Our rehabilitation clinics treat adults whose wrist and fingers are pulled shut by spasticity after a stroke.
We need a hand rehabilitation exoskeleton orthosis, worn on the right forearm and hand, that stretches wrist and fingers for hours at home.

1. Fit: wrist up to 55 mm wide; forearm up to 75 mm wide, 150 mm behind the wrist joint; hand up to 80 mm wide. The middle fingertip lies 185 to 200 mm ahead of the joint. Fingertips are up to 18 mm wide, the thumb's 20 mm.
2. Wrist range: from 75° flexed to 75° extended. Between 30° flexed and 60° extended, the held positions must be no more than 10° apart.
3. Wrist load: hold 3 N m of muscle pull for hours.
4. Control: the wearer tightens and releases it with the other hand, under load, with no more than 25 N on any control. It must work without charging.
5. Fingers: draw each finger and the thumb open with up to 6 N, set separately. A spasm must be able to bend any digit by 50°, after which it is drawn straight again.
6. Elbow: nothing may reach more than 230 mm behind the wrist joint.
7. Mass: 450 g at most.
8. Hygiene: it lives with sweat. Padding and cloth that touch the skin must come off for washing.
9. Daily use: the wearer takes it off and puts it on with one hand, without losing the therapist's fit.
10. Volume and cost: 2,000 a year, at no more than €110 each to make, including a share of any tooling spread over three years.

# The design

**What 3 N m does to the arm**

The wearer's own muscles are the load. With 3 N m at the wrist, a palm strap 91 mm ahead of the joint carries 3/0.091 = 33 N. The forearm part is levered up at the rear, so a strap about 100 mm behind its front edge carries 30 N. These forces are small. The hard parts are turning the wrist against 3 N m with one weak push, holding it for hours and letting it go at once.

**Drawing the wrist up with one hand**

A toothed locking hinge beside the wrist would be simple. With teeth at 15 mm radius it would hold 3/0.015 = 200 N on one side of the hand only. The wearer's one good hand would also have to lift the bad hand and set the lock together.

I choose a toothed strap on the centre line, with a pumped ratchet buckle. The load is symmetrical, and lifting and locking become one movement. A shell lies on the back of the forearm, and a hand plate swings on two side pivots.

**Keeping a lever arm through 180°**

The strap must pull well above the pivot. A fixed eye on the plate, 26 mm over the pivot, works with the hand straight. At 90° extended it would swing to 26 mm behind the pivot and 2 mm below it, inside the shell. An eye fixed 25 mm ahead of the pivot and 13 mm up clears the shell, but has no lever left by 60° flexed.

So the eye sits on a 30 mm steel mount that rocks in a horn on the plate. In flexion its toe rests on a stop and it stands up like a mast. In extension it swings into line with the strap. The arm is then:

- Straight: 26 mm, so 3/0.026 = 115 N in the strap.
- 60° flexed: 17.5 mm, 171 N.
- 90° flexed: 9.3 mm, 322 N.

At 90° flexed the mount carries 322 × 0.0295 = 9.5 N m. It is laser-cut from hard-rolled 304 stainless, 3 mm thick, at an estimated 165 MPa. Axle and stop are 5 mm bushes on M3 screws.

**Strap and buckle**

A 3 mm tooth pitch gives 3/26 rad = 6.6° a tooth with the hand straight. The strap is moulded PA6, 12 mm wide with a web of about 1.55 mm: 115/(12 × 1.55) = 6 MPa, and 17 MPa at 322 N. The pawl holds one tooth, about 1.5 mm thick at the pawl's tip: 115/(1.5 × 11.6) = 7 MPa in shear.

The lever is 39 mm long and its toothed nose 5.6 mm in radius, so 25 N gives 25 × 39/5.6 = 174 N before friction. Each stroke feeds two teeth. Hooked teeth draw nose and pawl down, so one finger can work the lever.

The pawl rocks on 4 mm trunnions level with the teeth. Its tooth lifts along its own face and can let go under load. Lever and pawl are zinc die castings, because their windows, hubs and teeth come out of the tool nearly finished. A folded 1.2 mm stainless channel carries them, and a glass-filled nylon saddle on it guides the strap.

**A plate that carries both jobs**

The plate needs hinge links, a horn, a thumb lobe and five clamp seats. In sheet aluminium these would be riveted on, and every joint is hand work. The cost aim settles it: one moulding in PA6-GF30. The deck is 3 mm, and 4.4 mm round the horn. Two cross ribs with diagonals carry the strap's load to the links. The slanting screw holes are drilled in a jig, which saves more slides in the tool.

Each link has three pivot seats 10.5 mm apart, which give 21 mm of hand length. The horn has a second set of holes for the two front seats.

**Opening five digits separately**

One sprung tray under the fingers would give them all the same push. I use five 3 mm shock cords instead. Each runs from a fingertip cap through the eye of a slotted arm to a cam clip, which sets its pull. All clips ride on the hand, so the wrist angle doesn't change the tension.

The middle finger's arm sees 6 N × 47 mm = 282 N mm at its screw. Its two side walls, 2 mm thick and about 8.5 mm high, take that at 6 MPa.

Cost also limits the number of tools. Index, middle and ring share a long arm, little finger and thumb a short one, and four fingers share one cap. Arms are PA6-GF30, caps polypropylene and cams acetal.

**Soft parts and the wearer's fit**

The shell is moulded PC-ABS, 3.6 mm thick and 2.2 mm in its side panels, with slides for keyholes and pivots. The pressed foam liner is 10 mm under the spine and 3 mm at its front flanks, which leaves 59 mm for the wrist. Liner and hand pads peel off hook patches.

Two 25 mm forearm straps are closed once, by the therapist. Day to day, acetal loops button in and out of the keyholes, so the length stays set.

**Bought parts, assembly and service**

Binding posts, screws, rivets, spring pins, shock cord, hook tape and the thumb knob are bought. Steel parts are stainless, for sweat. There are no cables; the cords are the only runs.

The buckle is built and riveted on the bench. It goes on the shell, the strap is fed in from the hand side, and two M3 screws from inside fix it. Plate, the mount's bushes and screws, arms, padding, straps and caps follow. A worn buckle is changed as a unit.

**Check against the brief**

1. Fit: met. There is 59 mm for the wrist, 78 mm for the forearm, about 81 mm inside the palm strap, and at least 20.5 mm in the finger caps and 22.9 mm in the thumb's. The seats cover fingertips from 182 to 203 mm.
2. Range: met, with 90° each way in the rearmost seat and at least 82° in the others. Steps: met. The worst is the front seat at about 20° extended, where the mount leaves its stop and the arm is 19 mm: 3/19 rad = 9.0°.
3. Holding 3 N m: to be tested. The plate's ribs are estimated at 71 MPa at 90° flexed, against about 110 for damp material in a short pull. Over hours nylon creeps, so ribs and strap need a sum on creep strength before release. With the hand straight and either of the two rear seats in use, the pull also presses each 6 mm post against the edges of the 5 mm neck between seats; if that spreads them, the neck must be narrower.
4. Tightening with 25 N: missed in deep flexion. At 75° flexed the arm falls to 12 mm in the middle seat: 250 N in the strap and 36 N on the lever before friction. In the front seat it is missed in extension too: at 75° extended the arm is about 18 mm, which takes 24 N before friction and more than 25 N with it. With the hand straight it takes 17 N, or an estimated 20 to 30 N with friction, which is to be tested. The wearer can push the palm up against a table and then draw in the slack strap by its tail. With friction the 36 N can reach 36 × 30/17 = 64 N, so the lever must grow to 39 × 64/25 = 100 mm. It can then put up to 25 × 100/5.6 = 446 N in the strap. That takes the mount to 165 × 446/322 = 229 MPa, past the 210 or so at which soft 304 yields, so it is cut from hard-rolled 304, ordered to yield at 350 or more. Blade, buckle, strap and plate need a new strength sum, and the longer lever's swing has to clear the finger clips, which lean over the forearm at full extension. Release takes an estimated 16 to 32 N at 115 N in the strap, so it is to be tested with the hand straight, and missed in deep flexion. At 250 N it can take 32 × 250/115 = 70 N, so the pawl needs a release lever with 70/25 = 2.8 times its finger tab's arm, fitted round the longer lever. Both levers come out at 25 N with nothing to spare, on estimated friction, so both must be tried at 250 N in the strap. No charging: met. Strap loops and clip tabs are still to be measured against 25 N; a loop that takes more needs thinner lips in its seat, and a clip a longer tab.
5. Fingers: separate setting is met; 6 N in the clips is to be tested. So is the 50° bend. The thumb is worst, with up to 2 × 60 × sin 25° = 51 mm of stretch on about 80 mm of cord, and its pull rises as it bends.
6. Elbow: met. The strap's tail reaches 205 mm at full extension.
7. Mass: estimated at 355 g, 400 g at most, which leaves 50 g for the stop, the longer lever and the release lever; to be weighed.
8. Washing: met for pads, liner, forearm straps and cap straps, which come off. To be tested for the palm strap, which must be pulled off its hook tape from under the finger arms. Sweat: not shown for the zinc pawl and lever, whose paint and chrome rub on stainless steel; if salt spray gets through, they must be made of stainless too.
9. One-handed use: to be tested. Of the straps, only the forearm's keep their fit. Palm and cap straps close on hook and loop, and need a mark or stop at the therapist's setting, which isn't in the model yet.
10. Cost: not costed. Parts, labour and tools, the last spread over 3 × 2,000 = 6,000 pieces, have to be summed against €110. The shared arms and caps, the one-piece plate and the drilled holes serve it.

Three more points stay open. The pivot line lies at the top of the wrist, above the real joint, so plate and hand slip on each other as they turn. How far must be worked out; if the pads can't take it up, the pivots must move down. Only the wearer's feeling limits the stretch, and with the hand straight 25 N on the longer lever can put up to 446 × 0.026 = 11.6 N m on the wrist. A stroke can dull that feeling, so the therapist must be able to set a stop on the toothed strap that meets the saddle and ends the extension; it must bear more than the longer lever's 446 N, since a hand can pull harder than 25 N: the strap's teeth must strip at the lever's nose before the stop gives. The model that follows still lacks this stop, the longer lever and the release lever, and all three hold up its release. The rear pad presses at about 10 kPa and the unpadded palm strap at 33/(30 × 80) = 14 kPa, or 18 kPa in the front seat, which needs a wearing test over hours; if the skin suffers, the pad must grow and the strap be padded or widened.

design.py (build123d, millimetres) builds the pieces and their assembly, and ends with product, the parts list, where each made piece names the folder of its shop programs. Its other words: bodies: what moves as one, the first standing still; joins: how the copies of a body hold; joints: a tree, each at 0 in the pose drawn; after: joints that move first; holds_by: the pair that keeps a setting, or hand, or load; lifted: off the floor for this move; stops: copies that meet at the end of a range; loops: pins that close a linkage; springs: their two ends; cables: drawn only; order: each copy with the way it comes from, and how far; show: about six seconds of the product at work; stands: false if it is held, hung or bolted down; set: formed after fitting; flexes: a piece that bends as the hinge; hosted: borne by the machine named in part_of; part_of: the larger machine; in_place: wound, tied or threaded where it sits; yearly: how many are made in a year; spec: the ratings, loads, sizes and flows of such a product; turn: leaves its place by turning; drives: what moves each axis; tools: tool points with their payload. Part 1 of 3:

FILE: design.py
"""Wrist and finger stretching orthosis, right hand, as worn with the wrist drawn up."""

import math
from functools import cache

from build123d import *


# Forearm sizes run from the wrist pivot: x toward the elbow, z up, the thumb toward -y.
# Hand sizes run from the same point, with the wrist straight.
# An outline is a row of wheels (x, y, radius) that it runs round anticlockwise; a negative radius is a hollow.
PIVOT_HEIGHT = 80.5
WRIST_SET, WRIST_RANGE = 50, 90
DRAFT, LEAD_IN = 1, 0.3

# Standard parts. Nuts: thread, across flats, height
M3_NUT, M4_NUT, M3_COLLAR, M4_COLLAR = (3, 5.5, 2.4), (4, 7, 3.2), 1.6, 1.8  # ISO 4032, and the nylon collars of ISO 10511
M3_CLEAR, M4_CLEAR = 3.4, 4.3  # ISO 273
RIVET_D, RIVET_HOLE, RIVET_HEAD, RIVET_DOME, RIVET_RIM, RIVET_HOLLOW = 3, 3.2, 5.5, 1.2, 0.8, 2  # semi-tubular, with an oval head

# Forearm shell. Rows: x, half width, height of the crown, fullness (2 is an ellipse)
SHELL_ROWS = [(-14, 42, 24, 5.5), (2, 42, 22, 5.5), (24, 42, 16, 5.5), (34, 42, 16, 5.2),
              (45, 40, 16.5, 2.9), (56, 40.5, 16.5, 2.25), (86, 44, 15.5, 2.2), (160, 50.5, 11.5, 2.15)]
ARCH_BASE, SHELL_MESH, LINER_MESH = -34, (26, 14), (13, 8)  # mesh: steps along the loft and round each section
SHELL_WALL, PANEL_DEPTH = 3.6, 1.4
SHELL_SIDE = [(143, 25, 0), (31, 25, 0), (12.4, -6, -4.4), (0, 0, 8), (12, -7.5, 21.5), (44, -23, -11.5), (105, 30, 60), (118, 2, 30), (141, 4, 10)]
SHELL_PANEL, PANEL_FROM, PANEL_SLOPE = [(165, -4.4, 0), (64, 4.2, 1.5), (62.5, -40, 0), (165, -40, 0)], 14, 30  # its outline at this y, and its step's slope
EAR_OUT, EAR_THICK, EAR_END, EAR_BLEND = 37.5, 4, 46, (20, 12)
KEYHOLE_LENGTH, KEYHOLE_WIDTH, KEYHOLE_SLOPE, KEYHOLE_D, KEYHOLE_RISE = 29, 5.5, -2, 8.4, 2
LAND_X, LAND_Z, LAND_SIZE, LAND_RISE = 65, 16.8, (44, 17, 3), 2.5
COLLAR_NOTCH = (32, 9, 3)  # for the strap at full flexion, and its mount at full extension: end, half width and corner
BUCKLE_SCREWS, BUCKLE_SCREW, BUCKLE_SCREW_Z, BUCKLE_SPOT_D, BUCKLE_NUT_Z = (60, 67.5), (3, 8), 13.2, 6.4, 18.8  # nylon-patched, from inside the shell

# Wrist pivots: on each side a square-necked binding post and a flanged screw
PIVOT_D, PIVOT_BORE, POST_LENGTH, POST_HEAD, POST_NECK = 6, 6.2, 8, 11, 3.5
THRUST, THRUST_D = 0.5, 12  # the boss on each ear that the link runs on
PIVOT_SCREW, PIVOT_FLANGE = (4, 6), (9.4, 0.8)  # ISO 7380-2; a nylon patch locks the thread
POST_SEAT = EAR_OUT - EAR_THICK - 0.05

# Liner: 10 mm of foam under the spine, pressed thin at the flanks to leave room for the wrist. Rows as for the shell
PAD, PAD_EDGE = 10, 3
LINER_ROWS = [(8, 32.5, 10.5, 2.6), (32, 32.5, 11.5, 2.6), (44, 33, 12.5, 2.5), (56, 36.5, 12.9, 2.25), (86, 40.4, 11.9, 2.2), (164, 46.6, 6.9, 2.15)]
LIMB_ROWS = [(8, 29.5, 0.5, 3), (32, 29.5, 1.5, 3), (44, 30, 2.5, 2.8), (56, 32, 2.9, 2.5), (86, 34.5, 1.9, 2.3), (164, 40, -3.1, 2.2)]
LINER_SIDE = [(140, 20, 8), (17, 20, 8), (45, -3, 30), (98, 22, 69.5), (118, -13, 30), (144, -2, 14)]
LINER_TUCK, HEM_WIDTH, TAPE = 45, 5, 0.6
LINER_NOTCH = (30, 13, 6)  # for the strap and its mount: end, half width and corner
VENT_D, VENT_X, VENT_PITCH, VENT_COUNT = 5, 94, (18, 32), (6, 2)
HOOK_SIZE, HOOK_THICK, LINER_HOOKS = (25, 12, 2), 1.5, (44.5, 100, 132)

# Strap loops and forearm straps (25 mm webbing with loop pile on both faces, and a hook tab sewn on each end)
WEBBING, STRAP_WIDTH, STRAP_CORNER, STRAP_END = 1.5, 25, 5, 3
HOOK_TAB, TAB_LENGTH = 1, 32
LAYER, LAP = WEBBING + 0.1, WEBBING + HOOK_TAB
LOOP_THICK, LOOP_CRANK, LOOP_KNEE, LOOP_BAR, LOOP_END, LOOP_EDGE = 2.8, 22, -8, -20.5, -27, 0.8
LOOP_RISE = -LOOP_KNEE * math.tan(math.radians(LOOP_CRANK))
LOOP_TAB = [(0, 1, 5.5), (-9, LOOP_KNEE - 2, 0), (9, LOOP_KNEE - 2, 0)]
LOOP_FRAME = [(15, LOOP_KNEE - 3.5, 3), (-15, LOOP_KNEE - 3.5, 3), (-14, LOOP_END + 2, 2), (14, LOOP_END + 2, 2)]
LOOP_SLOT, LOOP_DIMPLE = (STRAP_WIDTH + 1, 4.5), (4.2, 0.6)
STUD_D, STUD_HEAD, STUD_NECK, STUD_CAP, STUD_DROP = 4.6, 8, 5.6, 2, 4
LIP, LIP_SLIT, LIP_ROOT = 1.4, 1, 25  # each stud's seat has two sprung lips, whose slits end so many degrees from the bottom
# Each strap: keyhole x and z, the loop's distance from the middle, slant, depth and radius under the arm
FRONT_STRAP, REAR_STRAP = (70, -6, 38.8, 20, 42, 50), (125, -8, 43.6, 16, 62, 40)
# Each under-arm pad: length along the arm, shift from its strap, degrees round the arm, width of the hook tape on its cover
FRONT_PAD, REAR_PAD, ARM_PAD_THICK = (40, -4, 52, 9), (56, -7, 104, 16), 4
COVER, COVER_SEAM, COVER_RAMP = 1, 1.5, 2

# Toothed strap. The buckle's sizes run from its rear rivet, along the strap
BUCKLE_X, BUCKLE_Z, BUCKLE_SLOPE, BED = 69, 30.2, 5, -8.2
LADDER_WIDTH, LADDER_WEB, TOOTH, PITCH = 12, 1.6, 1.4, 3
TOOTH_LAND, TOOTH_FLOOR, TOOTH_HOOK = 0.5, 0.9, 12  # the hook is the face's undercut in degrees
ROOT = BED + LADDER_WEB
CREST = ROOT + TOOTH
LADDER_TAIL, LADDER_TIP = 118, (7.5, 3.5)  # tip: length and half width of the lead-in
LADDER_EYE_Z, LADDER_EYE_R, LADDER_EYE_WIDTH, LADDER_NECK, FORK_GAP = BED + LADDER_WEB / 2, 3.4, 18, 7, 3.4
LADDER_BEND = 26

# Rocking mount of the strap. Its sizes run from its axle, as it stands on its toe
MOUNT_X, MOUNT_Z, MOUNT_LENGTH, MOUNT_RISE, MOUNT_SWING, MOUNT_THICK = -25, 13, 30, 26, 77, 3
MOUNT_HUB, MOUNT_BORE, MOUNT_BELLY, MOUNT_BACK, MOUNT_TOE = 5.4, 5.2, (0.5, 23.5, 28.8), 12, (14.6, 139.5, 1.8)  # the toe: reach, degrees and radius
BUSH_BORE, BUSH_D, BUSH_LENGTH, MOUNT_SCREW = 3.1, 5, 12, (3, 20)  # the axle and the stop are each a bush on a screw
MOUNT_STOP = (13.5, 122)  # the stop's distance from the axle, and its degrees
HORN_STEP = 12.5  # axle and stop go into the horn's front holes when the second or third pivot seat is in use
HORN_HALF, HORN_BORE = BUSH_LENGTH / 2 - 0.1, BUSH_D + 0.05
HORN_RIM, HORN_HUB, HORN_END, HORN_NOSE = 6, 5.4, -54.5, (-62, 17)

# Buckle
STEEL, CHANNEL_IN, CHANNEL_FROM, CHANNEL_TO, CHANNEL_FRONT_Z, CHANNEL_REAR_Z = 1.2, 8.8, 56.5, 80, 25, 26
CHANNEL_OUT, CHANNEL_FLOOR, CHANNEL_LEDGE = CHANNEL_IN + STEEL, LAND_Z + STEEL, (58.5, 64)
LINK_LENGTH, LINK_DROP, LINK_R, LINK_NOSE, LINK_CORNER = 16, 2.7, 3.2, 7.2, 0.6
PIN_D, LINK_PIN_LENGTH, GUIDE_PIN_LENGTH = 2, 24, 2 * CHANNEL_OUT  # ISO 8752
GUIDE_PIN = (-LINK_LENGTH / 2, 0, CREST + 0.3 + PIN_D / 2)  # it keeps the strap down on its bed
LINK_IN = CHANNEL_OUT + 0.25
LINK_OUT = LINK_IN + STEEL
LINK_LIFT, PAWL_LIFT, STROKE_FEED = 29, 17, 2 * PITCH
SADDLE_FROM, SADDLE_TO, SADDLE_HALF = 41, 86, 13
SADDLE_CHEEK = [(SADDLE_FROM, LAND_Z, 0), (SADDLE_TO, LAND_Z, 0), (SADDLE_TO - 1, 24, 1), (77, 24.2, 3.5), (64.5, 25, 0.8),
                (60.7, 26.4, -2.6), (57, 23, 0.8), (SADDLE_FROM, 18.6, 0)]
SADDLE_ARCH = (47, 81, 1.3)  # under each cheek: its ends and its height
BED_HALF, BED_ROUND, BED_TURN, BED_KNEE = 6.1, 15, 30, 52  # the nose's radius, its degrees and where it starts
SADDLE_WEB, SADDLE_GAP, SADDLE_CORE_X, SADDLE_CORE, SADDLE_CORE_DEPTH = 1.6, 0.3, 51.2, (5, 17, 1.5), 3.6
BRIDGE, BRIDGE_THICK, PIER_IN = 3, 1.2, 6.4
BUFFER_X, BUFFER_TOP, BUFFER_OUT = -21.9, CREST - 0.5, 9.6  # the blocks that stop the strap's eye
KEEPER_X, KEEPER_SIZE, KEEPER_RISE = 0.2, (3, 2.5, 1.7), 2.2  # the lugs over the pawl's trunnions: place, size and underside from their axis
KEEPER_IN, KEEPER_DRAFT = CHANNEL_IN + 0.2, 4
NUT_GRIP = 0.08  # the buckle's nuts are pressed into their pockets
HOOD_IN, HOOD_THICK, HOOD_BAR, HOOD_EDGE = LINK_OUT + 0.2, 2.4, 1.4, 0.5
HOOD_OUT = HOOD_IN + HOOD_THICK
HOOD_SIDE = [(2, 0.4, 3), (-8.7, 1.2, 1.6), (-9.3, -6.3, 1), (-3, -6.5, 0.8), (2.5, -2.5, 2.5)]
HOOD_SHELF, SHELF_IN = 1.6, LINK_IN + 0.2
NOSE_HALF, NOSE_R, NOSE_TIP, NOSE_FACE = CHANNEL_IN - 0.4, 4.2, 5.6, 0.55  # folded, the teeth stand well above the drum's underside
# Each tooth of the nose: degrees to its tip, across its land and of its face's hook, and the radius of the gullet under that face
NOSE_TEETH = [(148, 9, 15, 0.5), (182, 9, 15, 0.5), (216, 11, 30, 0.6)]
NOSE_RAMP, NOSE_RUN_OUT = 42, 24  # degrees behind and ahead of the teeth, where they sink into the drum
LEVER_HALF, LEVER_HUB, LEVER_SPAN, LEVER_STROKE = LINK_OUT, 2.8, LINK_IN - 0.2, 106
LEVER_RIB = [(0, 0, NOSE_R), (6.8, 0.2, -2.5), (15, 4.3, 0), (15, 5, 0), (4, 5.4, 0)]  # the drum runs out under the blade
LEVER_BLADE = [(-1, 3.4, 0), (16, -9.7, -13.9), (33.5, 6.7, 8.8), (38.4, -0.2, 0.7), (33.5, 6.8, -7), (15, -12.7, 19.6), (5, 0.4, 6), (-1, 4.2, 0)]
LEVER_PLAN = [(-2, LEVER_HALF + 0.5, 0), (23, 6.9, 5), (33.3, 2.5, 6)]  # one side of it
LEVER_FLANK, FLANK_IN, FLANK = [(6.3, 5.7, 0.6), (8.3, 0.4, 1), (13.2, 6, 0.6)], LINK_PIN_LENGTH / 2 + 0.3, 1.2  # it covers each end of the links' pin
LEVER_WINDOW = (23, 4.7, 2)  # its end, half width and corner
PAWL_HEAD, PAWL_THROAT, PAWL_PEG = (-6.2, 7.3, 2.8), (-5.3, 3.2, -1.3), (-1.3, 5.9, 1.1)
PAWL_X, PAWL_Z, TRUNNION_D, PAWL_TOOTH, PAWL_HUB, PAWL_SLOT = 5.9, -6.6, 4, 11.7, 2.9, 3.7
PAWL_BITE, PAWL_DROP = 0.9, 2  # the tooth's depth in the strap, and the degrees that it can fall further
PAWL_YOKE = [(PAWL_X, PAWL_Z, 2.7), (10.8, -4.2, 0.6), (6.6, -0.4, 0.6), (4.4, -2, 0.6)]
PAWL_HALF, PAWL_TAB_HALF, PAWL_HEAD_HALF = 5.8, 2.6, 4.2

# Torsion springs. Each: whole turns, pitch, long and short leg, degrees of preload
# The pawl's is wound open to fill the room between tab and channel, which keeps its short leg on the peg
WIRE, COIL_D, LEVER_SPRING, PAWL_SPRING = 0.6, 4.2, (12, 0.65, 8.5, 3, 50), (6, 0.8, 8.3, 6, 30)
COIL_ROOM, PAWL_SPRING_Y = COIL_D / 2 + WIRE / 2, (PAWL_TAB_HALF + CHANNEL_IN) / 2

# Hand plate
DECK_TOP, DECK_R, CROWN_Y = 18.3, 200, -10  # the deck is crowned across the hand
DECK, SKIRT_DEPTH, SKIRT, DECK_EDGE = 3, 7.5, 2.4, 2.5
PLATE_END = -41.5  # clear of shell and liner in all three pivot seats, and of the horn's screws
PLATE_OUTLINE = [(PLATE_END - 4, 36.6, 4), (-110, 32.5, 10), (-122, 4, 19), (-125, -25, 16), (PLATE_END - 4, -36.6, 4)]
BEAM_THICK, BEAM_END, BEAM_RAMP = 4.4, -84.5, 4  # the deck is thicker round the strap's horn
BEAM_RIB, BEAM_DIAGONAL, BEAM_DEPTH, BEAM_CORNER = 3.5, 3, 11, 1  # two cross ribs and their diagonals carry the horn's load to the links
FLANGE_IN, FLANGE, RIM_OUT, RIM_R, RIM_SLOPE = EAR_OUT + THRUST + 0.1, 3, 43.5, 9, 8
FLANGE_R, FLANGE_FRONT, FLANGE_KNEE, FLANGE_TOP, BRACE_END = 10.5, -31, (-12, 3), {-1: 15, 1: 10.8}, -74
STOP_X, STOP_Z, STOP_IN = -12, 9, 34.5  # the ears meet a ledge inside each link at full flexion
SCALLOPS, SCALLOP_PITCH, SCALLOP_D, SCALLOP_WAIST, SCALLOP_NECK, SCALLOP_FLOOR = 3, 10.5, 10.8, 7.6, 5, POST_SEAT + POST_LENGTH - 0.15
SCALLOP_SPAN = (SCALLOPS - 1) * SCALLOP_PITCH
SEAT_D, SEAT_RISE, NUT_POCKET, NUT_RIB = 12, 2, (7.2, 9.8, 2.5), (2, 8, 3.5)
THUMB_AT, THUMB_SPLAY, THUMB_ROLL = (-55, -61, 17), 45, 25
LOBE_OUTLINE = [(-39, -48, 4), (-49, -33, 4), (-69, -33, 4), (-60, -62, 16), (-51.5, -69, 19.5)]
LOBE_TOP, LOBE_ROOF, LOBE_SINK, LOBE_DEPTH, LOBE_EDGE = 16.8, 2, 1.5, 6, 1
LOBE_DISH, DISH_DEPTH, DISH_SLOPE = [(-15, -10, 1.5), (-1, -17, 11), (9, -14.5, 6)], 1.2, 30

# Pads and strap of the hand
HAND_PAD = [(-65.5, 29, 6), (-74, 30, 6), (-74, -30, 6), (-65.5, -29, 6)]
FINGER_PAD, FINGER_PAD_DEPTH = [(-86, 31, 5), (-98, 31, 5), (-122, 5, 15), (-124, -25, 13), (-86, -33, 5)], 16.5
THUMB_PAD, THUMB_PAD_THICK = [(0, -13, 16.5), (-3, -5, 13)], 2 * PAD
NUT_ROOM, NUT_STEP = 7, 4
HAND_VENT_D, HAND_VENTS = 10, [(-70, -18), (-70, 18)]
FINGER_VENTS = [(-91, -22), (-91, 12), (-113, -22), (-113, 12), (-126, -8)]
HAND_HOOKS, THUMB_HOOK, HOOK_STRIP = ((-71.7, BEAM_THICK), (-101.5, DECK)), (-2, -16), (50, 25, 0.8)
HAND_STRAP_X, HAND_STRAP_WIDTH, HAND_STRAP_SIDES, HAND_STRAP_CORNER = -91, 30, (-42, 43.2), 3.5
PALM_Z, PALM_R, PALM_START_Z, PALM_END, PALM_TAB = -26, 16, -2, 24, 45  # the inner end starts up the thumb side

# Arms. Their sizes run from under the clip's rivet. Each: distance to the eye, windows of the slot
LONG_ARM, SHORT_ARM = (96, ((12, 42), (45, 71), (74, 87))), (62, ((12, 29), (32, 53)))
ARM_WIDTH, ARM_HIGH, ARM_TIP_HIGH, ARM_TAIL, ARM_HEEL, ARM_THROAT, ARM_EDGE = 12, 9.5, 7, 7, 3, (-10.5, 4), 0.6
EYE_D, EYE_BORE, EYE_FLARE = 14.5, 7, 1.8
HEAD_SLOT, LEDGE, ARM_SCREW = 8, 3.5, (4, 12)
ANVIL, POCKET_X, POCKET_LENGTH = 3, -2, 12
CLIP_Z, CLIP_R, CLIP_GAP, CLIP_HOLE = 17, 5.5, 6.4, 3.1
CAM_WIDTH, CAM_OPEN, CAM_SIDE = 6, 75, [(0, 0, 4), (12, -4, 1.2), (7, 1, 2.6)]
CAM_RECESS, CAM_HEEL, CAM_TOE = [(4.8, 0, 1.7), (9.6, -2.2, 0.7), (7, 0.9, 1.3)], (-3.2, -2.2), (6, -2.5)
CAM_TEETH, CAM_STEP, CAM_RAMP, CAM_RISE, CAM_TOOTH, CAM_SQUEEZE = range(-3, 2), 14, 11, 0.33, 0.6, 0.5
# Each finger: the screw's x and y on the plate, its distance from the rivet, spread, arm
FINGERS = {"index": (-123, -33, 56, 5, LONG_ARM), "middle": (-132, -9, 49, 0, LONG_ARM),
           "ring": (-121, 16, 55, -3.5, LONG_ARM), "little": (-112, 35, 38, -6, SHORT_ARM)}
KNOB_AT, KNOB_D, KNOB_HIGH, KNOB_EDGE, KNOB_FLUTES, FLUTE_R = 22, 15, 8.5, 1.8, 14, 0.9
KNOB_COLLAR, KNOB_STUD = 9.5, 12
ARM_SWING = 7

# Caps. Their sizes run from the middle of the dome. Each: outside radius, length to the mouth
FINGER_CAP, THUMB_CAP = (12.3, 34), (13.5, 32)
CAP_WALL, CAP_TAPER, CAP_LIP, CAP_STRAP_WIDTH, CAP_STRAP_BACK = 1.8, 0.25, 0.5, 15, 10.5
CAP_STRAP_FROM, CAP_STRAP_LAP, CAP_STRAP_RAMP = 225, 80, 6  # degrees round the cap; radius of the step onto the lap
CAP_STRAP_PULL = 5  # the free end
SIDE_WINDOW, NAIL_WINDOW = [(-0.46, -0.16, 0.29), (3.2, -0.16, 0.29)], [(-0.46, 0.52, 0.15), (0.36, 0.62, 0.17)]  # in radii
RIDGE_HALF, RIDGE_RISE = 4.5, 3.6
LUG_X, LUG_THICK, LUG_RISE, LUG_R, LUG_HOLE, LUG_FOOT = 8.5, 2.4, 4.6, 4, 3.4, (0.7, 0.62)  # the foot in radii
# Each finger's cap: x, y, z and splay
FINGER_CAPS_AT = {"index": (-180, -40, -3, 5), "middle": (-193, -11, -3, 0), "ring": (-178, 21, -5, -5), "little": (-153, 46.5, -13, -14)}
THUMB_CAP_AT, THUMB_CAP_ROLL = (-94, -90, -15), 5
# From each dome to the joint of the wearer's digit, and how far that bends
KNUCKLES, FINGER_BEND = {"index": 68, "middle": 74, "ring": 68, "little": 36, "thumb": 66}, 60

# Shock cords
CORD, CRIMP_FROM, CRIMP_LENGTH, TIP_LENGTH = 3, 3, 7, 15
KNOT_R, KNOT_AHEAD, KNOT_TILT = 2.7, 4, 40  # two plain turns
KNOT_LEAN = {"index": 36, "middle": 55, "ring": -40, "little": -40, "thumb": 105}
# Where each cord's tip lies on the forearm, and the way it points
TAILS = {"index": ((52, -40, 11), (11, -2, -10)), "middle": ((27, -19, 21), (15, 0, 0.5)), "ring": ((27, 19, 21), (15, 0, 0.5)),
         "little": ((46, 42, 12), (11, 2, -10)), "thumb": ((26, -50, -21), (6, 0, -14))}

# Frames
FOREARM = Pos(0, 0, PIVOT_HEIGHT)
HAND = FOREARM * Rot(0, WRIST_SET, 0)
BUCKLE = FOREARM * Pos(BUCKLE_X, 0, BUCKLE_Z) * Rot(0, BUCKLE_SLOPE, 0)
LINK = BUCKLE * Rot(0, -LINK_DROP, 0)
LEVER = LINK * Pos(-LINK_LENGTH, 0, 0) * Rot(0, LINK_DROP, 0)
THUMB = Pos(THUMB_AT) * Rot(0, 0, THUMB_SPLAY) * Rot(THUMB_ROLL, 0, 0)
OUTWARD = {-1: Rot(90, 0, 0), 1: Rot(-90, 0, 0)}  # turns +z toward -y or +y
LOW = (Align.CENTER, Align.CENTER, Align.MIN)
HIGH = (Align.CENTER, Align.CENTER, Align.MAX)
PAWL = BUCKLE * Pos(PAWL_X, 0, PAWL_Z)
AXLE = HAND * Pos(MOUNT_X, 0, MOUNT_Z)


# ---------------------------------------------------------------- outlines, bands and arches

def polar(radius, degrees, centre=(0, 0)):
    return centre[0] + radius * math.cos(math.radians(degrees)), centre[1] + radius * math.sin(math.radians(degrees))


def belt(wheels, closed=True):
    """The straight runs of a line laid round the wheels: start, end and heading of each."""
    runs = []
    for (x0, y0, r0), (x1, y1, r1) in zip(wheels, [*wheels[1:], wheels[0]] if closed else wheels[1:]):
        heading = math.degrees(math.atan2(y1 - y0, x1 - x0) - math.asin((r1 - r0) / math.hypot(x1 - x0, y1 - y0)))
        runs.append((polar(r0, heading - 90, (x0, y0)), polar(r1, heading - 90, (x1, y1)), heading))
    return runs


def wrap(radius, heading_in, heading_out):
    """Degrees that the line turns on a wheel."""
    return (heading_out - heading_in) % 360 if radius > 0 else -((heading_in - heading_out) % 360)


def edges_round(wheels, closed=True):
    runs = belt(wheels, closed)
    with BuildLine() as line:
        for k, (start, end, heading) in enumerate(runs):
            x, y, r = wheels[k]
            if r and (closed or k):
                before = runs[k - 1]
                ThreePointArc(before[1], polar(r, before[2] - 90 + wrap(r, before[2], heading) / 2, (x, y)), start)
            Line(start, end)
    return line.line


def outline(wheels, inset=0):
    with BuildSketch() as sketch:
        make_face(edges_round([(x, y, r - inset) for x, y, r in wheels]).edges())
    return sketch.sketch


def both_sides(side):
    """The outline whose +y side is given, from -x to +x."""
    return [*((x, -y, r) for x, y, r in side), *side[::-1]]


def band(wheels, thickness, width):
    """Webbing or foam laid round the wheels in the YZ plane, the first and last being its ends."""
    runs = belt(wheels, closed=False)
    with BuildPart() as part:
        with BuildSketch(Plane.YZ):
            with BuildLine():
                for side in (thickness / 2, -thickness / 2):
                    add(edges_round([(x, y, r + side) for x, y, r in wheels], closed=False))
                for point, heading in ((runs[0][0], runs[0][2]), (runs[-1][1], runs[-1][2])):
                    Line(polar(thickness / 2, heading - 90, point), polar(thickness / 2, heading + 90, point))
            make_face()
        extrude(amount=width / 2, both=True)
    return part.part


def drafted(profile, half, angle=DRAFT):
    """A profile in the XZ plane, drawn out to both sides with draft."""
    with BuildPart() as part:
        with BuildSketch(Plane.XZ):
            add(profile)
        extrude(amount=half)
        draft(part.faces().filter_by(Plane.XZ, reverse=True), Plane.XZ, angle)
        mirror(about=Plane.XZ)
    return part.part


def across(profile, half=60):
    """A profile in the XZ plane, drawn straight out to both sides."""
    with BuildPart() as part:
        with BuildSketch(Plane.XZ):
            add(profile)
        extrude(amount=half, both=True)
    return part.part


def bore(d, near, far):
    """A hole along y, with a lead-in at each end."""
    with BuildPart() as part:
        with BuildSketch():
            Polygon((0, near), (d / 2 + LEAD_IN, near), (d / 2, near + LEAD_IN), (d / 2, far - LEAD_IN), (d / 2 + LEAD_IN, far), (0, far), align=None)
        revolve(axis=Axis.Y)
    return part.part


def recesses(wheels, half, web=2.4):
    """Cores out both cheeks of a small moulding, down to a web on the XZ plane."""
    with BuildPart() as part:
        with BuildSketch(Plane.XZ.offset(web / 2)):
            add(outline(wheels))
        extrude(amount=half - web / 2, taper=-DRAFT)
        mirror(about=Plane.XZ)
    return part.part


def row_at(rows, x):
    """The sizes at x, on a smooth curve through the rows that never overshoots them."""
    k = max(i for i in range(len(rows) - 1) if rows[i][0] <= x or i == 0)
    span = rows[k + 1][0] - rows[k][0]
    t, sizes = (x - rows[k][0]) / span, []
    for column in (1, 2, 3):
        rates = [(b[column] - a[column]) / (b[0] - a[0]) for a, b in zip(rows, rows[1:])]
        slopes = [rates[0], *(2 * p * q / (p + q) if p * q > 0 else 0 for p, q in zip(rates, rates[1:])), rates[-1]]
        sizes.append((1 + 2 * t) * (1 - t) ** 2 * rows[k][column] + t * t * (3 - 2 * t) * rows[k + 1][column]
                     + span * t * (1 - t) * ((1 - t) * slopes[k] - t * slopes[k + 1]))
    return sizes


def arch(rows, mesh, wall=0, legs=0, tuck=0, past=0):
    """A smooth arch lofted along x, wall inside the rows; below its base it runs on in straight legs, or tucks in."""
    first, last = rows[0][0] - past, rows[-1][0] + past
    count, round_count = mesh
    with BuildPart() as part:
        for x in (first + (last - first) * k / count for k in range(count + 1)):
            half, crown, n = row_at(rows, x)
            half, rise = half - wall, crown - wall - ARCH_BASE
            rays, step = [polar(1, 180 * k / round_count) for k in range(round_count + 1)], math.pi / round_count
            points = [(half * c / size, ARCH_BASE + rise * s / size) for c, s in rays for size in [(abs(c) ** n + abs(s) ** n) ** (1 / n)]]
            foot = half + legs * math.tan(math.radians(2 * DRAFT))
            with BuildSketch(Plane.YZ.offset(x)):
                with BuildLine():
                    add(Edge.make_spline(points, [(0, rise * step, 0), (0, -rise * step, 0)], parameters=list(range(round_count + 1)), scale=False))
                    if tuck:
                        Bezier(points[-1], (-half, ARCH_BASE - tuck), (half, ARCH_BASE - tuck), points[0])
                    elif legs:
                        Polyline(points[-1], (-foot, ARCH_BASE - legs), (foot, ARCH_BASE - legs), points[0])
                    else:
                        Line(points[-1], points[0])
                make_face()
        loft()
    return part.part


# ---------------------------------------------------------------- forearm

def ear_flats(distance):
    """All that lies further out than the ears' flat faces, which lean in at the top for draft."""
    with BuildPart() as part:
        with BuildSketch():
            end = EAR_END + EAR_BLEND[0]
            Polygon((-20, distance), (EAR_END, distance), (end, distance + EAR_BLEND[1]), (end, 60), (-20, 60), align=None)
        extrude(amount=45, both=True, dir=(0, -math.tan(math.radians(DRAFT / 2)), 1))
        mirror(about=Plane.XZ)
    return part.part


@cache
def shell_room():
    """The hollow of the shell, with flat seats for the heads of the buckle's screws."""
    with BuildPart() as room:
        add(arch(SHELL_ROWS, SHELL_MESH, SHELL_WALL, legs=6, past=2))
        add(ear_flats(EAR_OUT - EAR_THICK), mode=Mode.SUBTRACT)
        with BuildSketch(Plane.XY.offset(BUCKLE_SCREW_Z)):
            with Locations(*[(x, 0) for x in BUCKLE_SCREWS]):
                Circle(BUCKLE_SPOT_D / 2)
        extrude(amount=-SHELL_WALL)
    return room.part


def panel_zones():
    """What is taken off each side of the shell; it widens outward, which slopes the step."""
    with BuildPart() as zones:
        with BuildSketch(Plane.XZ.offset(PANEL_FROM)):
            add(outline(SHELL_PANEL))
        extrude(amount=60 - PANEL_FROM, taper=-PANEL_SLOPE)
        mirror(about=Plane.XZ)
    return zones.part


def stud_seat():
    """A seat that a loop's stud clicks into, between two lips."""
    seat = STUD_D / 2 + 0.1
    with BuildSketch() as sketch:
        Circle(seat)
        SlotArc(Edge.make_circle(seat + LIP + LIP_SLIT / 2, start_angle=270 + LIP_ROOT, end_angle=390), LIP_SLIT)
        mirror(about=Plane.YZ)
    return sketch.sketch


@cache
def shell_skin():
    """The shell before it is hollowed."""
    with BuildPart() as skin:
        # Spine and collar stand proud of a panel on each side
        add(arch(SHELL_ROWS, SHELL_MESH))
        add(panel_zones(), mode=Mode.SUBTRACT)
        add(arch(SHELL_ROWS, SHELL_MESH, PANEL_DEPTH, legs=3, past=1))
        add(across(outline(SHELL_SIDE)), mode=Mode.INTERSECT)
        add(ear_flats(EAR_OUT), mode=Mode.SUBTRACT)
        # Land for the buckle
        with BuildSketch(Plane.XY.offset(LAND_Z - LAND_RISE)):
            with Locations((LAND_X, 0)):
                RectangleRounded(*LAND_SIZE)
        extrude(amount=LAND_RISE, taper=10)
        with Locations(*[(x, 0, LAND_Z) for x in BUCKLE_SCREWS]):
            Hole(M3_CLEAR / 2, 2 * SHELL_WALL)
        with Locations(*[turn * Pos(0, 0, EAR_OUT + THRUST) for turn in OUTWARD.values()]):
            Cylinder(THRUST_D / 2, 2 * THRUST, align=HIGH)
        end, half, corner = COLLAR_NOTCH
        with BuildSketch(Plane.XY.offset(LAND_Z - 2 * SHELL_WALL)):
            RectangleRounded(2 * end, 2 * half, corner)
        extrude(amount=3 * SHELL_WALL, taper=-2 * DRAFT, mode=Mode.SUBTRACT)
        # Square holes for the posts, and the keyholes of the strap loops
        with BuildSketch(Plane.XZ):
            Rectangle(PIVOT_BORE, PIVOT_BORE)
            for x, z, *_ in (FRONT_STRAP, REAR_STRAP):
                with Locations((x, z)):
                    SlotOverall(KEYHOLE_LENGTH, KEYHOLE_WIDTH, rotation=KEYHOLE_SLOPE)
                with Locations((x, z + KEYHOLE_RISE)):
                    Circle(KEYHOLE_D / 2)
                with Locations((x, z - STUD_DROP)):
                    add(stud_seat())
        extrude(amount=60, both=True, mode=Mode.SUBTRACT)
    return skin.part


def make_forearm_shell():
    with BuildPart() as shell:
        add(shell_skin())
        add(shell_room(), mode=Mode.SUBTRACT)
    return shell.part


@cache
def limb(wall=0):
    """The room for the forearm, less this wall."""
    return arch(LIMB_ROWS, LINER_MESH, wall, legs=30 - wall, past=2 + wall)


@cache
def liner_zone(inset):
    """All that lies so far inside the liner's edge."""
    end, half, corner = LINER_NOTCH
    with BuildPart() as zone:
        add(across(outline(LINER_SIDE, inset)))
        with BuildSketch(Plane.XY.offset(-6)):
            RectangleRounded(2 * (end + inset), 2 * (half + inset), corner + inset)
        extrude(amount=40, mode=Mode.SUBTRACT)
    return zone.part


@cache
def liner_skin():
    """The liner's foam before it is hollowed."""
    with BuildPart() as skin:
        add(arch(LINER_ROWS, LINER_MESH, tuck=LINER_TUCK))
        add(liner_zone(TAPE), mode=Mode.INTERSECT)
        with BuildSketch(Plane.XY.offset(-12)):
            with Locations((VENT_X, 0)):
                with GridLocations(*VENT_PITCH, *VENT_COUNT):
                    Circle(VENT_D / 2)
        extrude(amount=30, taper=-DRAFT, mode=Mode.SUBTRACT)
    return skin.part


def make_liner():
    """Vented foam, pressed from a laminate with knitted cloth toward the skin and loop cloth toward the shell; the three layers are taken as one"""
    with BuildPart() as liner:
        add(liner_skin())
        add(limb(), mode=Mode.SUBTRACT)
    return liner.part


def make_liner_binding():
    """Tape that is folded round the liner's edge, and sewn through."""
    with BuildPart() as binding:
        add(arch(LINER_ROWS, LINER_MESH, -TAPE, tuck=LINER_TUCK + 2 * TAPE, past=1))
        add(liner_zone(0), mode=Mode.INTERSECT)
        add(limb(TAPE), mode=Mode.SUBTRACT)
        add(make_liner(), mode=Mode.SUBTRACT)
        add(liner_zone(HEM_WIDTH), mode=Mode.SUBTRACT)
    return binding.part


def make_strap_loop():
    """A cranked tab with a button stud, and a frame whose lower bar takes the webbing. Its face looks along +z."""
    tab, face = LOOP_THICK / math.cos(math.radians(LOOP_CRANK)), LOOP_RISE + LOOP_THICK
    with BuildPart() as loop:
        with BuildSketch(Plane.YZ):
            Polygon((LOOP_END - 1, LOOP_RISE), (LOOP_KNEE, LOOP_RISE), (-LOOP_KNEE, -LOOP_RISE), (-LOOP_KNEE, tab - LOOP_RISE),
                    (LOOP_KNEE + 0.6, face), (LOOP_END - 1, face), align=None)
        extrude(amount=STRAP_WIDTH, both=True)
        with BuildSketch():
            add(outline(LOOP_TAB))
            add(outline(LOOP_FRAME))
        extrude(amount=2 * face, both=True, mode=Mode.INTERSECT)
        faces = loop.faces().filter_by(lambda f: f.normal_at().Z > 0.5)
        fillet([e for f in faces for e in f.edges() if sum(e in g.edges() for g in faces) == 1], LOOP_EDGE)
        # Slot for the webbing, over a rounded bar
        with Locations((0, LOOP_BAR + LOOP_THICK / 2 + LOOP_SLOT[1] / 2)):
            Box(*LOOP_SLOT, 4 * face, mode=Mode.SUBTRACT)
        bar = loop.edges().filter_by(Axis.X).filter_by(lambda e: abs(e.center().Y - LOOP_BAR - LOOP_THICK / 2) < 0.01)
        fillet(bar, LOOP_THICK / 2 - 0.1)
        # A dimple over the stud
        with BuildSketch(Plane((0, 0, tab + 0.2)).rotated((-LOOP_CRANK, 0, 0))):
            Circle(LOOP_DIMPLE[0] / 2)
        extrude(amount=-LOOP_DIMPLE[1], taper=30, mode=Mode.SUBTRACT)
        # Stud and head
        with Locations((0, 0, tab / 2)):
            Cylinder(STUD_D / 2, tab / 2 + STUD_NECK + STUD_CAP / 2, align=HIGH)
        with BuildSketch(Plane((0, 0, -STUD_NECK)).rotated((-LOOP_CRANK, 0, 0))):
            Circle(STUD_HEAD / 2)
        extrude(amount=STUD_CAP, dir=(0, 0, -1))
    return loop.part


def strap_wheels(strap):
    """A forearm strap runs under the arm and through both loops, and both ends lie back on it, a hook tab's thickness away.
    On a slimmer arm the ends cross, and the outer tab grips the pile on the back of the inner end, as far as the opposite loop:
    that shortens the front strap by 35 mm and the rear one by 45. The length is set at fitting; day to day the loops are unbuttoned."""
    *_, stud_y, _, depth, radius = strap
    bar, fold = stud_y + LOOP_RISE + LOOP_THICK / 2, LOOP_THICK / 2 + WEBBING / 2 + 0.1
    under, corner = (0, radius - depth), (bar - fold - STRAP_CORNER, LOOP_END)
    (*_, heading), = belt([(*under, radius), (*corner, STRAP_CORNER)], closed=False)
    beside = polar(LAP, heading - 90, corner)
    back = polar((corner[0] + 2 * fold - beside[0]) / math.cos(math.radians(heading)), heading, beside)
    half = [(*corner, STRAP_CORNER), (bar, LOOP_BAR, -fold), (*back, -STRAP_CORNER), (*under, -radius - LAP), (STRAP_END, -depth - LAP, 0)]
    return [*[(-y, z, r) for y, z, r in half[::-1]], (*under, radius), *half]


def tab_wheels(strap):
    """The hook tab on the +y end of a forearm strap; it grips the loop pile of the run under the arm."""
    *_, depth, radius = strap
    middle, corner = (0, radius - depth, radius + LAP / 2), strap_wheels(strap)[-5]
    (leave, _, heading), = belt([middle, (*corner[:2], corner[2] + LAP / 2)], closed=False)
    turn = math.degrees(TAB_LENGTH / middle[2])
    end = polar(middle[2] * math.radians(turn - heading), heading, leave) if turn > heading else polar(math.hypot(middle[2], 1), turn - 90, middle[:2])
    return [(STRAP_END, -depth - LAP / 2, 0), middle, (*end, 0)]


def pad_wheels(strap, pad, offset=-(WEBBING + ARM_PAD_THICK) / 2):
    """An under-arm pad is cut flat from foam that is faced with loop cloth, and lies in the strap's curve."""
    *_, depth, radius = strap
    centre, middle = (0, radius - depth), radius + offset
    near, far = (polar(math.hypot(middle, 1), 270 + side * pad[2] / 2, centre) for side in (-1, 1))
    return [(*near, 0), (*centre, middle), (*far, 0)]


def cover_hook_wheels(strap, pad):
    """The hook tape that is sewn under a cover's front edge, and grips the pad."""
    return pad_wheels(strap, pad, (HOOK_TAB - WEBBING) / 2)


def cover_form(strap, pad, cloth=0):
    """What a pad's cover is stretched over, with so much cloth on it."""
    *_, depth, radius = strap
    length, shift, _, hook = pad
    seam, crown = radius - WEBBING / 2 + cloth, radius + LAP + WEBBING / 2 + cloth
    rear, front = length / 2 - COVER_SEAM + cloth / 2, hook - length / 2 - cloth / 2
    with BuildPart() as form:
        with BuildSketch(Plane((shift, 0, radius - depth))):
            Polygon((length / 2, 0), (length / 2, seam), (rear, seam), (rear - COVER_RAMP, crown), (front + COVER_RAMP, crown),
                    (front, seam + HOOK_TAB), (-length / 2, seam + HOOK_TAB), (-length / 2, 0), align=None)
        revolve(axis=Axis((0, 0, radius - depth), (1, 0, 0)))
    return form.part


def pad_cover(strap, pad):
    """A cloth flap that is sewn to the pad along its rear edge only. It folds over the strap's ends, and peels open at its hooked front edge."""
    *_, depth, radius = strap
    with BuildPart() as cover:
        add(cover_form(strap, pad, COVER))
        add(cover_form(strap, pad), mode=Mode.SUBTRACT)
        split(bisect_by=Plane.XY.offset(radius - depth - radius * math.cos(math.radians(pad[2] / 2))), keep=Keep.BOTTOM)
    return cover.part


def make_front_strap():
    return band(strap_wheels(FRONT_STRAP), WEBBING, STRAP_WIDTH)


def make_rear_strap():
    return band(strap_wheels(REAR_STRAP), WEBBING, STRAP_WIDTH)


def make_front_hook_tab():
    return band(tab_wheels(FRONT_STRAP), HOOK_TAB, STRAP_WIDTH)


def make_rear_hook_tab():
    return band(tab_wheels(REAR_STRAP), HOOK_TAB, STRAP_WIDTH)


def make_front_pad():
    return band(pad_wheels(FRONT_STRAP, FRONT_PAD), ARM_PAD_THICK, FRONT_PAD[0])


def make_rear_pad():
    return band(pad_wheels(REAR_STRAP, REAR_PAD), ARM_PAD_THICK, REAR_PAD[0])


def make_front_pad_cover():
    return pad_cover(FRONT_STRAP, FRONT_PAD)


def make_rear_pad_cover():
    return pad_cover(REAR_STRAP, REAR_PAD)


def make_front_cover_hook():
    return band(cover_hook_wheels(FRONT_STRAP, FRONT_PAD), HOOK_TAB, FRONT_PAD[3])


def make_rear_cover_hook():
    return band(cover_hook_wheels(REAR_STRAP, REAR_PAD), HOOK_TAB, REAR_PAD[3])


# ---------------------------------------------------------------- ratchet

def mount_lift(wrist):
    """Degrees by which the straight strap lifts the mount off its toe; lower down the toe bears, and the strap bends."""
    if WRIST_SET + wrist < MOUNT_RISE:
        return 0
    axle = (BUCKLE.inverse() * HAND * Rot(0, wrist, 0) * Pos(MOUNT_X, 0, MOUNT_Z)).position
    return math.degrees(math.asin((LADDER_EYE_Z - axle.Z) / MOUNT_LENGTH)) + WRIST_SET + wrist - BUCKLE_SLOPE - MOUNT_RISE


def mount_frame(wrist=0):
    return HAND * Rot(0, wrist, 0) * Pos(MOUNT_X, 0, MOUNT_Z) * Rot(0, -mount_lift(wrist), 0)


def ladder_eye(wrist=0):
    """Where the strap's eye lies from the buckle."""
    x, z = MOUNT_EYE
    return (BUCKLE.inverse() * mount_frame(wrist) * Pos(x, 0, z)).position


MOUNT_EYE, STOP_AT = polar(MOUNT_LENGTH, MOUNT_RISE), polar(*MOUNT_STOP)
STOP_SWUNG = polar(MOUNT_STOP[0], MOUNT_STOP[1] - MOUNT_SWING)
MOUNT_OUTLINE = [(0, 0, MOUNT_HUB), MOUNT_BELLY, (*MOUNT_EYE, LADDER_EYE_R), (*polar(MOUNT_BACK - BUSH_D / 2, MOUNT_RISE + 75, STOP_SWUNG), -MOUNT_BACK),
                 (*STOP_AT, -BUSH_D / 2), (*polar(*MOUNT_TOE[:2]), MOUNT_TOE[2])]
MOUNT_HOLES = [((0, 0), MOUNT_BORE), (MOUNT_EYE, RIVET_HOLE)]
HORN_HOLES = [(MOUNT_X + x - shift, MOUNT_Z + z) for shift in (0, HORN_STEP) for x, z in ((0, 0), STOP_AT)]
HORN_SIDE = [(*HORN_HOLES[0], HORN_HUB), (*HORN_HOLES[1], HORN_RIM), (*HORN_HOLES[3], HORN_RIM), (*HORN_NOSE, 0), (PLATE_END - BEAM_RIB, MOUNT_Z + 1, 0),
             (PLATE_END - BEAM_RIB, MOUNT_Z - HORN_HUB, 0)]
LADDER_EYE = ladder_eye()


def make_strap_mount():
    """In flexion its toe bears on the stop in the plate's horn, and it holds the strap's eye out over the pivot like a mast.
    In extension it swings into line with the strap. Either way the pull keeps the strap down on the saddle."""
    with BuildPart() as mount:
        with BuildSketch():
            add(outline(MOUNT_OUTLINE))
            for centre, d in MOUNT_HOLES:
                with Locations(centre):
                    Circle(d / 2, mode=Mode.SUBTRACT)
        extrude(amount=MOUNT_THICK)
    return mount.part


def hooked(x, z):
    """The point at height z on the face of the tooth whose root is at x."""
    return x - (z - ROOT) * math.tan(math.radians(TOOTH_HOOK)), z


def ladder_fork():
    """The gap for the mount in the strap's eye."""
    with BuildPart() as gap:
        with BuildSketch(Plane.YZ.offset(LADDER_EYE.X + LADDER_EYE_R + 0.6)):
            with Locations((0, LADDER_EYE_Z)):
                Rectangle(FORK_GAP, 4 * LADDER_EYE_R)
        extrude(amount=-3 * LADDER_EYE_R, taper=-DRAFT / 2)
    return gap.part


def make_toothed_strap():
    """Each tooth has a hooked face toward the hand, which draws pawl and lever down into it, and a ramp toward the elbow.
    The forked eye is wider than the strap, and its square shoulders meet the saddle's buffers at the end of the range."""
    eye_x, eye_z = LADDER_EYE.X, LADDER_EYE_Z
    back = eye_x + BUFFER_X - ladder_eye(WRIST_RANGE - WRIST_SET).X
    first = PAWL_TOOTH - PITCH * math.floor((PAWL_TOOTH - eye_x - LADDER_NECK) / PITCH)
    faces = [first + PITCH * k for k in range(int((LADDER_TAIL - first) / PITCH))]
    teeth = [p for x in faces for p in ((x, ROOT), hooked(x, CREST), hooked(x + TOOTH_LAND, CREST), (x + PITCH - TOOTH_FLOOR, ROOT))]
    with BuildSketch() as side:
        Polygon((eye_x, BED), (LADDER_TAIL, BED), (LADDER_TAIL, ROOT), *teeth[::-1], (first - TOOTH_FLOOR, ROOT), (first - PITCH, CREST), (eye_x, CREST), align=None)
    corner = 0.8
    eye = outline([(eye_x, eye_z, LADDER_EYE_R), *((back - corner, eye_z + up * (LADDER_EYE_R - corner), corner) for up in (-1, 1))])
    with BuildPart() as strap:
        add(drafted(side.sketch, LADDER_WIDTH / 2, DRAFT / 2))
        add(drafted(eye, LADDER_EYE_WIDTH / 2, DRAFT / 2))
        with Locations((eye_x, 0, eye_z)):
            add(bore(RIVET_HOLE, -LADDER_EYE_WIDTH / 2, LADDER_EYE_WIDTH / 2), mode=Mode.SUBTRACT)
        add(ladder_fork(), mode=Mode.SUBTRACT)
        # Lead-in at the tail
        length, half = LADDER_TIP
        with BuildSketch(Plane.XY.offset(BED - 1)):
            Polygon((LADDER_TAIL, half), (LADDER_TAIL, 2 * half), (LADDER_TAIL - length, 2 * half), align=None)
            mirror(about=Plane.XZ)
        extrude(amount=CREST - BED + 2, mode=Mode.SUBTRACT)
    return strap.part


def channel_wall():
    """One wall of the channel, in x and z; the pawl's trunnion lies in its notch, and the links' pin rests on its front ledge."""
    ledge = (FOREARM.inverse() * LINK * Pos(-LINK_LENGTH / 2, 0, 0)).position.Z - PIN_D / 2
    x, _, z = (FOREARM.inverse() * PAWL).position
    notch = TRUNNION_D / 2 + 0.1
    return [(CHANNEL_FROM, LAND_Z, 0), (CHANNEL_TO, LAND_Z, 0), (CHANNEL_TO, CHANNEL_REAR_Z, 0), (x + notch + 1.5, CHANNEL_REAR_Z, 1), (x, z, -notch),
            (BUCKLE_X, BUCKLE_Z, LINK_R + 0.2), (CHANNEL_LEDGE[1], ledge + STEEL / 2, -STEEL / 2), (CHANNEL_LEDGE[0], ledge, 0), (CHANNEL_FROM, CHANNEL_FRONT_Z, 0)]


def guide_hole():
    x, _, z = (FOREARM.inverse() * BUCKLE * Pos(GUIDE_PIN)).position
    return x, z


def make_buckle_channel():
    with BuildPart() as channel:
        with BuildSketch(Plane.YZ.offset(CHANNEL_FROM)):
            with Locations((0, LAND_Z + 20)):
                RectangleRounded(2 * CHANNEL_OUT, 40, 2 * STEEL)
                RectangleRounded(2 * CHANNEL_IN, 40 - 2 * STEEL, STEEL, mode=Mode.SUBTRACT)
        extrude(amount=CHANNEL_TO - CHANNEL_FROM)
        add(across(outline(channel_wall())), mode=Mode.INTERSECT)
        with BuildSketch(Plane.XZ):
            with Locations((BUCKLE_X, BUCKLE_Z)):
                Circle(RIVET_HOLE / 2)
            with Locations(guide_hole()):
                Circle(PIN_D / 2)
        extrude(amount=CHANNEL_OUT, both=True, mode=Mode.SUBTRACT)
        with Locations(*[(x, 0, CHANNEL_FLOOR) for x in BUCKLE_SCREWS]):
            Hole(M3_CLEAR / 2, STEEL)
    return channel.part


def bed_z(x):
    """Height of the strap's bed in the saddle."""
    slope = math.radians(BUCKLE_SLOPE)
    return BUCKLE_Z + (BED - 0.1) / math.cos(slope) - (x - BUCKLE_X) * math.tan(slope)


BRIDGE_Z = bed_z(SADDLE_TO - BRIDGE) + LADDER_WEB + TOOTH + 0.35


def saddle_core():
    """Cores out the bed's thick end."""
    with BuildPart() as core:
        with BuildSketch(Plane.XY.offset(LAND_Z)):
            with Locations((SADDLE_CORE_X, 0)):
                RectangleRounded(*SADDLE_CORE)
        extrude(amount=SADDLE_CORE_DEPTH, taper=2 * DRAFT)
    return core.part


def keeper_at():
    """The middle of a keeper's lower inner edge."""
    x, _, z = (FOREARM.inverse() * PAWL).position
    return x + KEEPER_X, KEEPER_IN, z + KEEPER_RISE

def keeper_cores():
    """The room under each keeper, which the core forms from below."""
    *_, z = keeper_at()
    with BuildPart() as cores:
        with BuildSketch(Plane(keeper_at())):
            with Locations((0, -SADDLE_GAP)):
                Rectangle(KEEPER_SIZE[0] + 2 * SADDLE_GAP, LINK_IN - KEEPER_IN + 2 * SADDLE_GAP, align=(Align.CENTER, Align.MIN))
        extrude(amount=z - LAND_Z, dir=(0, 0, -1), taper=-KEEPER_DRAFT)
        mirror(about=Plane.XZ)
    return cores.part


def saddle_arches():
    front, rear, high = SADDLE_ARCH
    with BuildPart() as arches:
        with BuildSketch(Plane.XZ.offset(CHANNEL_IN)):
            with BuildLine():
                SagittaArc((front, LAND_Z), (rear, LAND_Z), high)
                Line((front, LAND_Z), (rear, LAND_Z))
            make_face()
        extrude(amount=2 * SADDLE_HALF)
        mirror(about=Plane.XZ)
    return arches.part


def make_buckle_saddle():
    """Takes the pawl, and slips down over the channel's walls. The strap runs on its sloping bed, and in flexion over the bed's round nose."""
    length, bed_to, into_cheek = SADDLE_TO - SADDLE_FROM + 2, SADDLE_TO - BRIDGE - 0.1, LINK_IN + 1
    step = CHANNEL_FROM - SADDLE_GAP
    with BuildPart() as bed:
        with BuildSketch(Plane.XZ):
            with BuildLine():
                nose = JernArc((BED_KNEE, bed_z(BED_KNEE)), polar(1, 180 - BUCKLE_SLOPE), BED_ROUND, BED_TURN)
                Polyline(nose @ 1, ((nose @ 1).X - 0.1, LAND_Z), (step, LAND_Z), (step, CHANNEL_FLOOR), (bed_to, CHANNEL_FLOOR),
                         (bed_to - 0.1, bed_z(bed_to)), nose @ 0)
            make_face()
        extrude(amount=SADDLE_HALF, both=True)
        with BuildSketch(Plane.XY.offset(LAND_Z)):
            add(outline(both_sides([(SADDLE_FROM, into_cheek, 0), (step, into_cheek, 0), (step, BED_HALF, 0), (SADDLE_TO, BED_HALF, 0)])))
        extrude(amount=BUCKLE_Z - LAND_Z, taper=DRAFT, mode=Mode.INTERSECT)
        # A long block on each side guides the strap, and its front face stops the strap's eye
        with BuildSketch(Plane.XY.offset(BUCKLE_NUT_Z)):
            with Locations((step - SADDLE_GAP, PIER_IN - 0.1)):
                Rectangle(step - SADDLE_FROM, BUFFER_OUT - PIER_IN + 0.2, align=(Align.MAX, Align.MIN))
            mirror(about=Plane.XZ)
        extrude(amount=BUCKLE_Z - LAND_Z, taper=DRAFT)
        with Locations(FOREARM.inverse() * BUCKLE * Pos(BUFFER_X, 0, BUFFER_TOP)):
            Box(length, 2 * SADDLE_HALF, length, align=(Align.MIN, Align.CENTER, Align.MAX), mode=Mode.INTERSECT)
    with BuildPart() as saddle:
        # Cheeks
        with BuildSketch(Plane.YZ.offset(SADDLE_FROM - 1)):
            lean = (BUCKLE_Z - LAND_Z) * math.tan(math.radians(DRAFT))
            Polygon((LINK_IN, LAND_Z), (SADDLE_HALF, LAND_Z), (SADDLE_HALF - lean, BUCKLE_Z), (LINK_IN + lean, BUCKLE_Z), (LINK_IN, CHANNEL_FLOOR), align=None)
            mirror(about=Plane.YZ)
        extrude(amount=length)
        add(across(outline(SADDLE_CHEEK)), mode=Mode.INTERSECT)
        add(bed.part)
        # A web to the cheeks behind the channel
        with Locations((CHANNEL_TO + SADDLE_GAP, 0, CHANNEL_FLOOR)):
            Box(bed_to - CHANNEL_TO - 2 * SADDLE_GAP, 2 * into_cheek, SADDLE_WEB, align=(Align.MIN, Align.CENTER, Align.MIN))
        # A bridge behind keeps the strap down on its bed
        with BuildSketch(Plane.YZ.offset(SADDLE_TO - BRIDGE + 0.1)):
            Polygon((PIER_IN + 0.15, LAND_Z), (into_cheek, LAND_Z), (into_cheek, BRIDGE_Z + BRIDGE_THICK), (0, BRIDGE_Z + BRIDGE_THICK), (0, BRIDGE_Z),
                    (PIER_IN, BRIDGE_Z), align=None)
            mirror(about=Plane.YZ)
        extrude(amount=BRIDGE - 0.2)
        # A keeper on each cheek closes the channel's notch, and holds the trunnion down while the strap lifts the pawl
        with BuildSketch(Plane(keeper_at())):
            Rectangle(*KEEPER_SIZE[:2], align=(Align.CENTER, Align.MIN))
        keeper = extrude(amount=KEEPER_SIZE[2], taper=DRAFT)
        mirror(keeper, about=Plane.XZ)
        add([saddle_core(), saddle_arches(), keeper_cores()], mode=Mode.SUBTRACT)
        # Pockets that grip the nuts under the strap, each with a wider mouth
        for z, play in ((BUCKLE_NUT_Z, -NUT_GRIP), (BUCKLE_NUT_Z + M3_NUT[2], LEAD_IN)):
            with BuildSketch(Plane.XY.offset(z)):
                with Locations(*[(x, 0) for x in BUCKLE_SCREWS]):
                    RegularPolygon((M3_NUT[1] + play) / 2, 6, major_radius=False, rotation=30)
            extrude(amount=M3_NUT[2], mode=Mode.SUBTRACT)
        with Locations(*[(x, 0, BUCKLE_NUT_Z) for x in BUCKLE_SCREWS]):
            Hole(M3_CLEAR / 2, 2 * STEEL)
    return saddle.part


LINK_END = LINK_CORNER - LINK_LENGTH - LINK_NOSE
LINK_OUTLINE = [(0, 0, LINK_R), (LINK_END, LINK_R - LINK_CORNER, LINK_CORNER), (LINK_END, LINK_CORNER - LINK_R, LINK_CORNER)]
LINK_HOLES = [(0, RIVET_HOLE), (-LINK_LENGTH, RIVET_HOLE), (-LINK_LENGTH / 2, PIN_D)]


def make_buckle_link():
    with BuildPart() as link:
        with BuildSketch():
            add(outline(LINK_OUTLINE))
            for x, d in LINK_HOLES:
                with Locations((x, 0)):
                    Circle(d / 2, mode=Mode.SUBTRACT)
        extrude(amount=STEEL)
    return link.part


def hood_gap():
    """The room for links and lever between the hood's cheeks, open to the rear and under the bar."""
    with BuildPart() as gap:
        with BuildSketch(Plane.YZ.offset(-LINK_NOSE - 0.1)):
            Rectangle(2 * HOOD_IN, 30)
        extrude(amount=30, taper=-DRAFT / 2)
        with Locations((0, 0, -HOOD_BAR)):
            Box(30, 2 * HOOD_IN, 12, align=HIGH)
        # A shelf on each cheek runs under the link
        with BuildSketch(Plane.YZ.offset(-15)):
            with Locations((SHELF_IN, -LINK_R)):
                Rectangle(HOOD_OUT - SHELF_IN, HOOD_SHELF, align=(Align.MIN, Align.MAX))
            mirror(about=Plane.YZ)
        extrude(amount=40, taper=DRAFT / 2, mode=Mode.SUBTRACT)
    return gap.part


def make_buckle_hood():
    """A guard round the lever's toothed nose; its shelves bear under the links, so that a thumb can't tip it onto the strap."""
    with BuildPart() as hood:
        add(drafted(outline(HOOD_SIDE), HOOD_OUT))
        fillet(hood.faces().filter_by(Plane.XZ).edges(), HOOD_EDGE)
        add(bore(RIVET_HOLE, -HOOD_OUT, HOOD_OUT), mode=Mode.SUBTRACT)
        add(hood_gap(), mode=Mode.SUBTRACT)
    return hood.part


def lever_window():
    """The opening for the pawl's tab and the spring."""
    end, half, corner = LEVER_WINDOW
    with BuildPart() as window:
        with BuildSketch(Plane.XY.offset(-6)):
            add(outline(both_sides([(0.05 - COIL_ROOM, half, 0), (end - corner, half - corner, corner)])))
        extrude(amount=15)
        draft(window.faces().filter_by(Plane.XY, reverse=True), Plane.XY.offset(-3), -DRAFT)
    return window.part


def flank_gap():
    """The room for the links between the lever's two flanks."""
    with BuildPart() as gap:
        with BuildSketch(Plane.XY.offset(NOSE_R + 0.1)):
            with Locations((NOSE_R + 1, 0)):
                Rectangle(LINK_LENGTH / 2, 2 * FLANK_IN, align=(Align.MIN, Align.CENTER))
        extrude(amount=30, dir=(0, 0, -1), taper=-DRAFT / 2)
    return gap.part


def nose_outline():
    """Short hooked teeth with round gullets, no deeper than the strap's crests reach."""
    wheels = [(0, 0, 0), (*polar(NOSE_R, NOSE_TEETH[0][0] - NOSE_RAMP), 0)]
    for a, land, hook, gullet in NOSE_TEETH:
        tip = polar(NOSE_TIP, a)
        foot = polar(NOSE_FACE, a + 180 + hook, tip)
        wheels += [(*polar(NOSE_TIP, a - land), 0), (*tip, 0), (*polar(gullet, a + 90 + hook, foot), -gullet)]
    return [*wheels, (*polar(NOSE_R - 0.1, NOSE_TEETH[-1][0] + NOSE_RUN_OUT), 0)]


def lever_casting():
    with BuildPart() as lever:
        add(drafted(outline(LEVER_BLADE), LEVER_HALF))
        with BuildSketch():
            add(outline(both_sides(LEVER_PLAN)))
        extrude(amount=10, both=True, mode=Mode.INTERSECT)
        # The blade narrows between the links; its shoulders lie flat on them at the end of the stroke
        with BuildSketch(Plane.XZ.offset(LEVER_SPAN - 0.15)):
            with Locations(Rot(0, 0, LINK_DROP - LEVER_STROKE) * Pos(0, LINK_R)):
                Rectangle(20, 10, align=(Align.CENTER, Align.MAX))
        waist = extrude(amount=2 * STEEL, mode=Mode.SUBTRACT)
        mirror(waist, about=Plane.XZ, mode=Mode.SUBTRACT)
        with BuildPart():
            add(drafted(outline(LEVER_FLANK), FLANK_IN + FLANK))
            add(flank_gap(), mode=Mode.SUBTRACT)
        add(drafted(outline(LEVER_RIB), NOSE_HALF))
        add(drafted(outline(nose_outline()), LADDER_WIDTH / 2, DRAFT / 2))
        with BuildSketch(Plane.XZ):
            Circle(LEVER_HUB)
        hub = extrude(amount=LEVER_SPAN, taper=DRAFT)
        mirror(hub, about=Plane.XZ)
        with Locations(*OUTWARD.values()):
            Cone(RIVET_HOLE / 2 - 0.5, RIVET_HOLE / 2 - 0.25, LINK_IN, align=LOW, mode=Mode.SUBTRACT)  # cored, and drilled to size
        add(lever_window(), mode=Mode.SUBTRACT)
    return lever.part


def make_buckle_lever():
    """Lifting the blade feeds two teeth past the pawl. The hooked teeth hold the nose down by themselves, so one finger works it.
    Folded, only the smooth drum can touch the strap, which then runs out freely when the pawl is lifted."""
    with BuildPart() as lever:
        add(lever_casting())
        with Locations(OUTWARD[1] * Pos(0, 0, LEVER_SPAN)):
            CounterSinkHole(RIVET_HOLE / 2, RIVET_HOLE / 2 + LEAD_IN, 2 * LINK_IN, 90)
    return lever.part


def rivet_path(lift):
    """Where the rear rivet lies in the pawl when that is lifted."""
    return polar(math.hypot(PAWL_X, PAWL_Z), math.degrees(math.atan2(-PAWL_Z, -PAWL_X)) - lift, (PAWL_X, PAWL_Z))
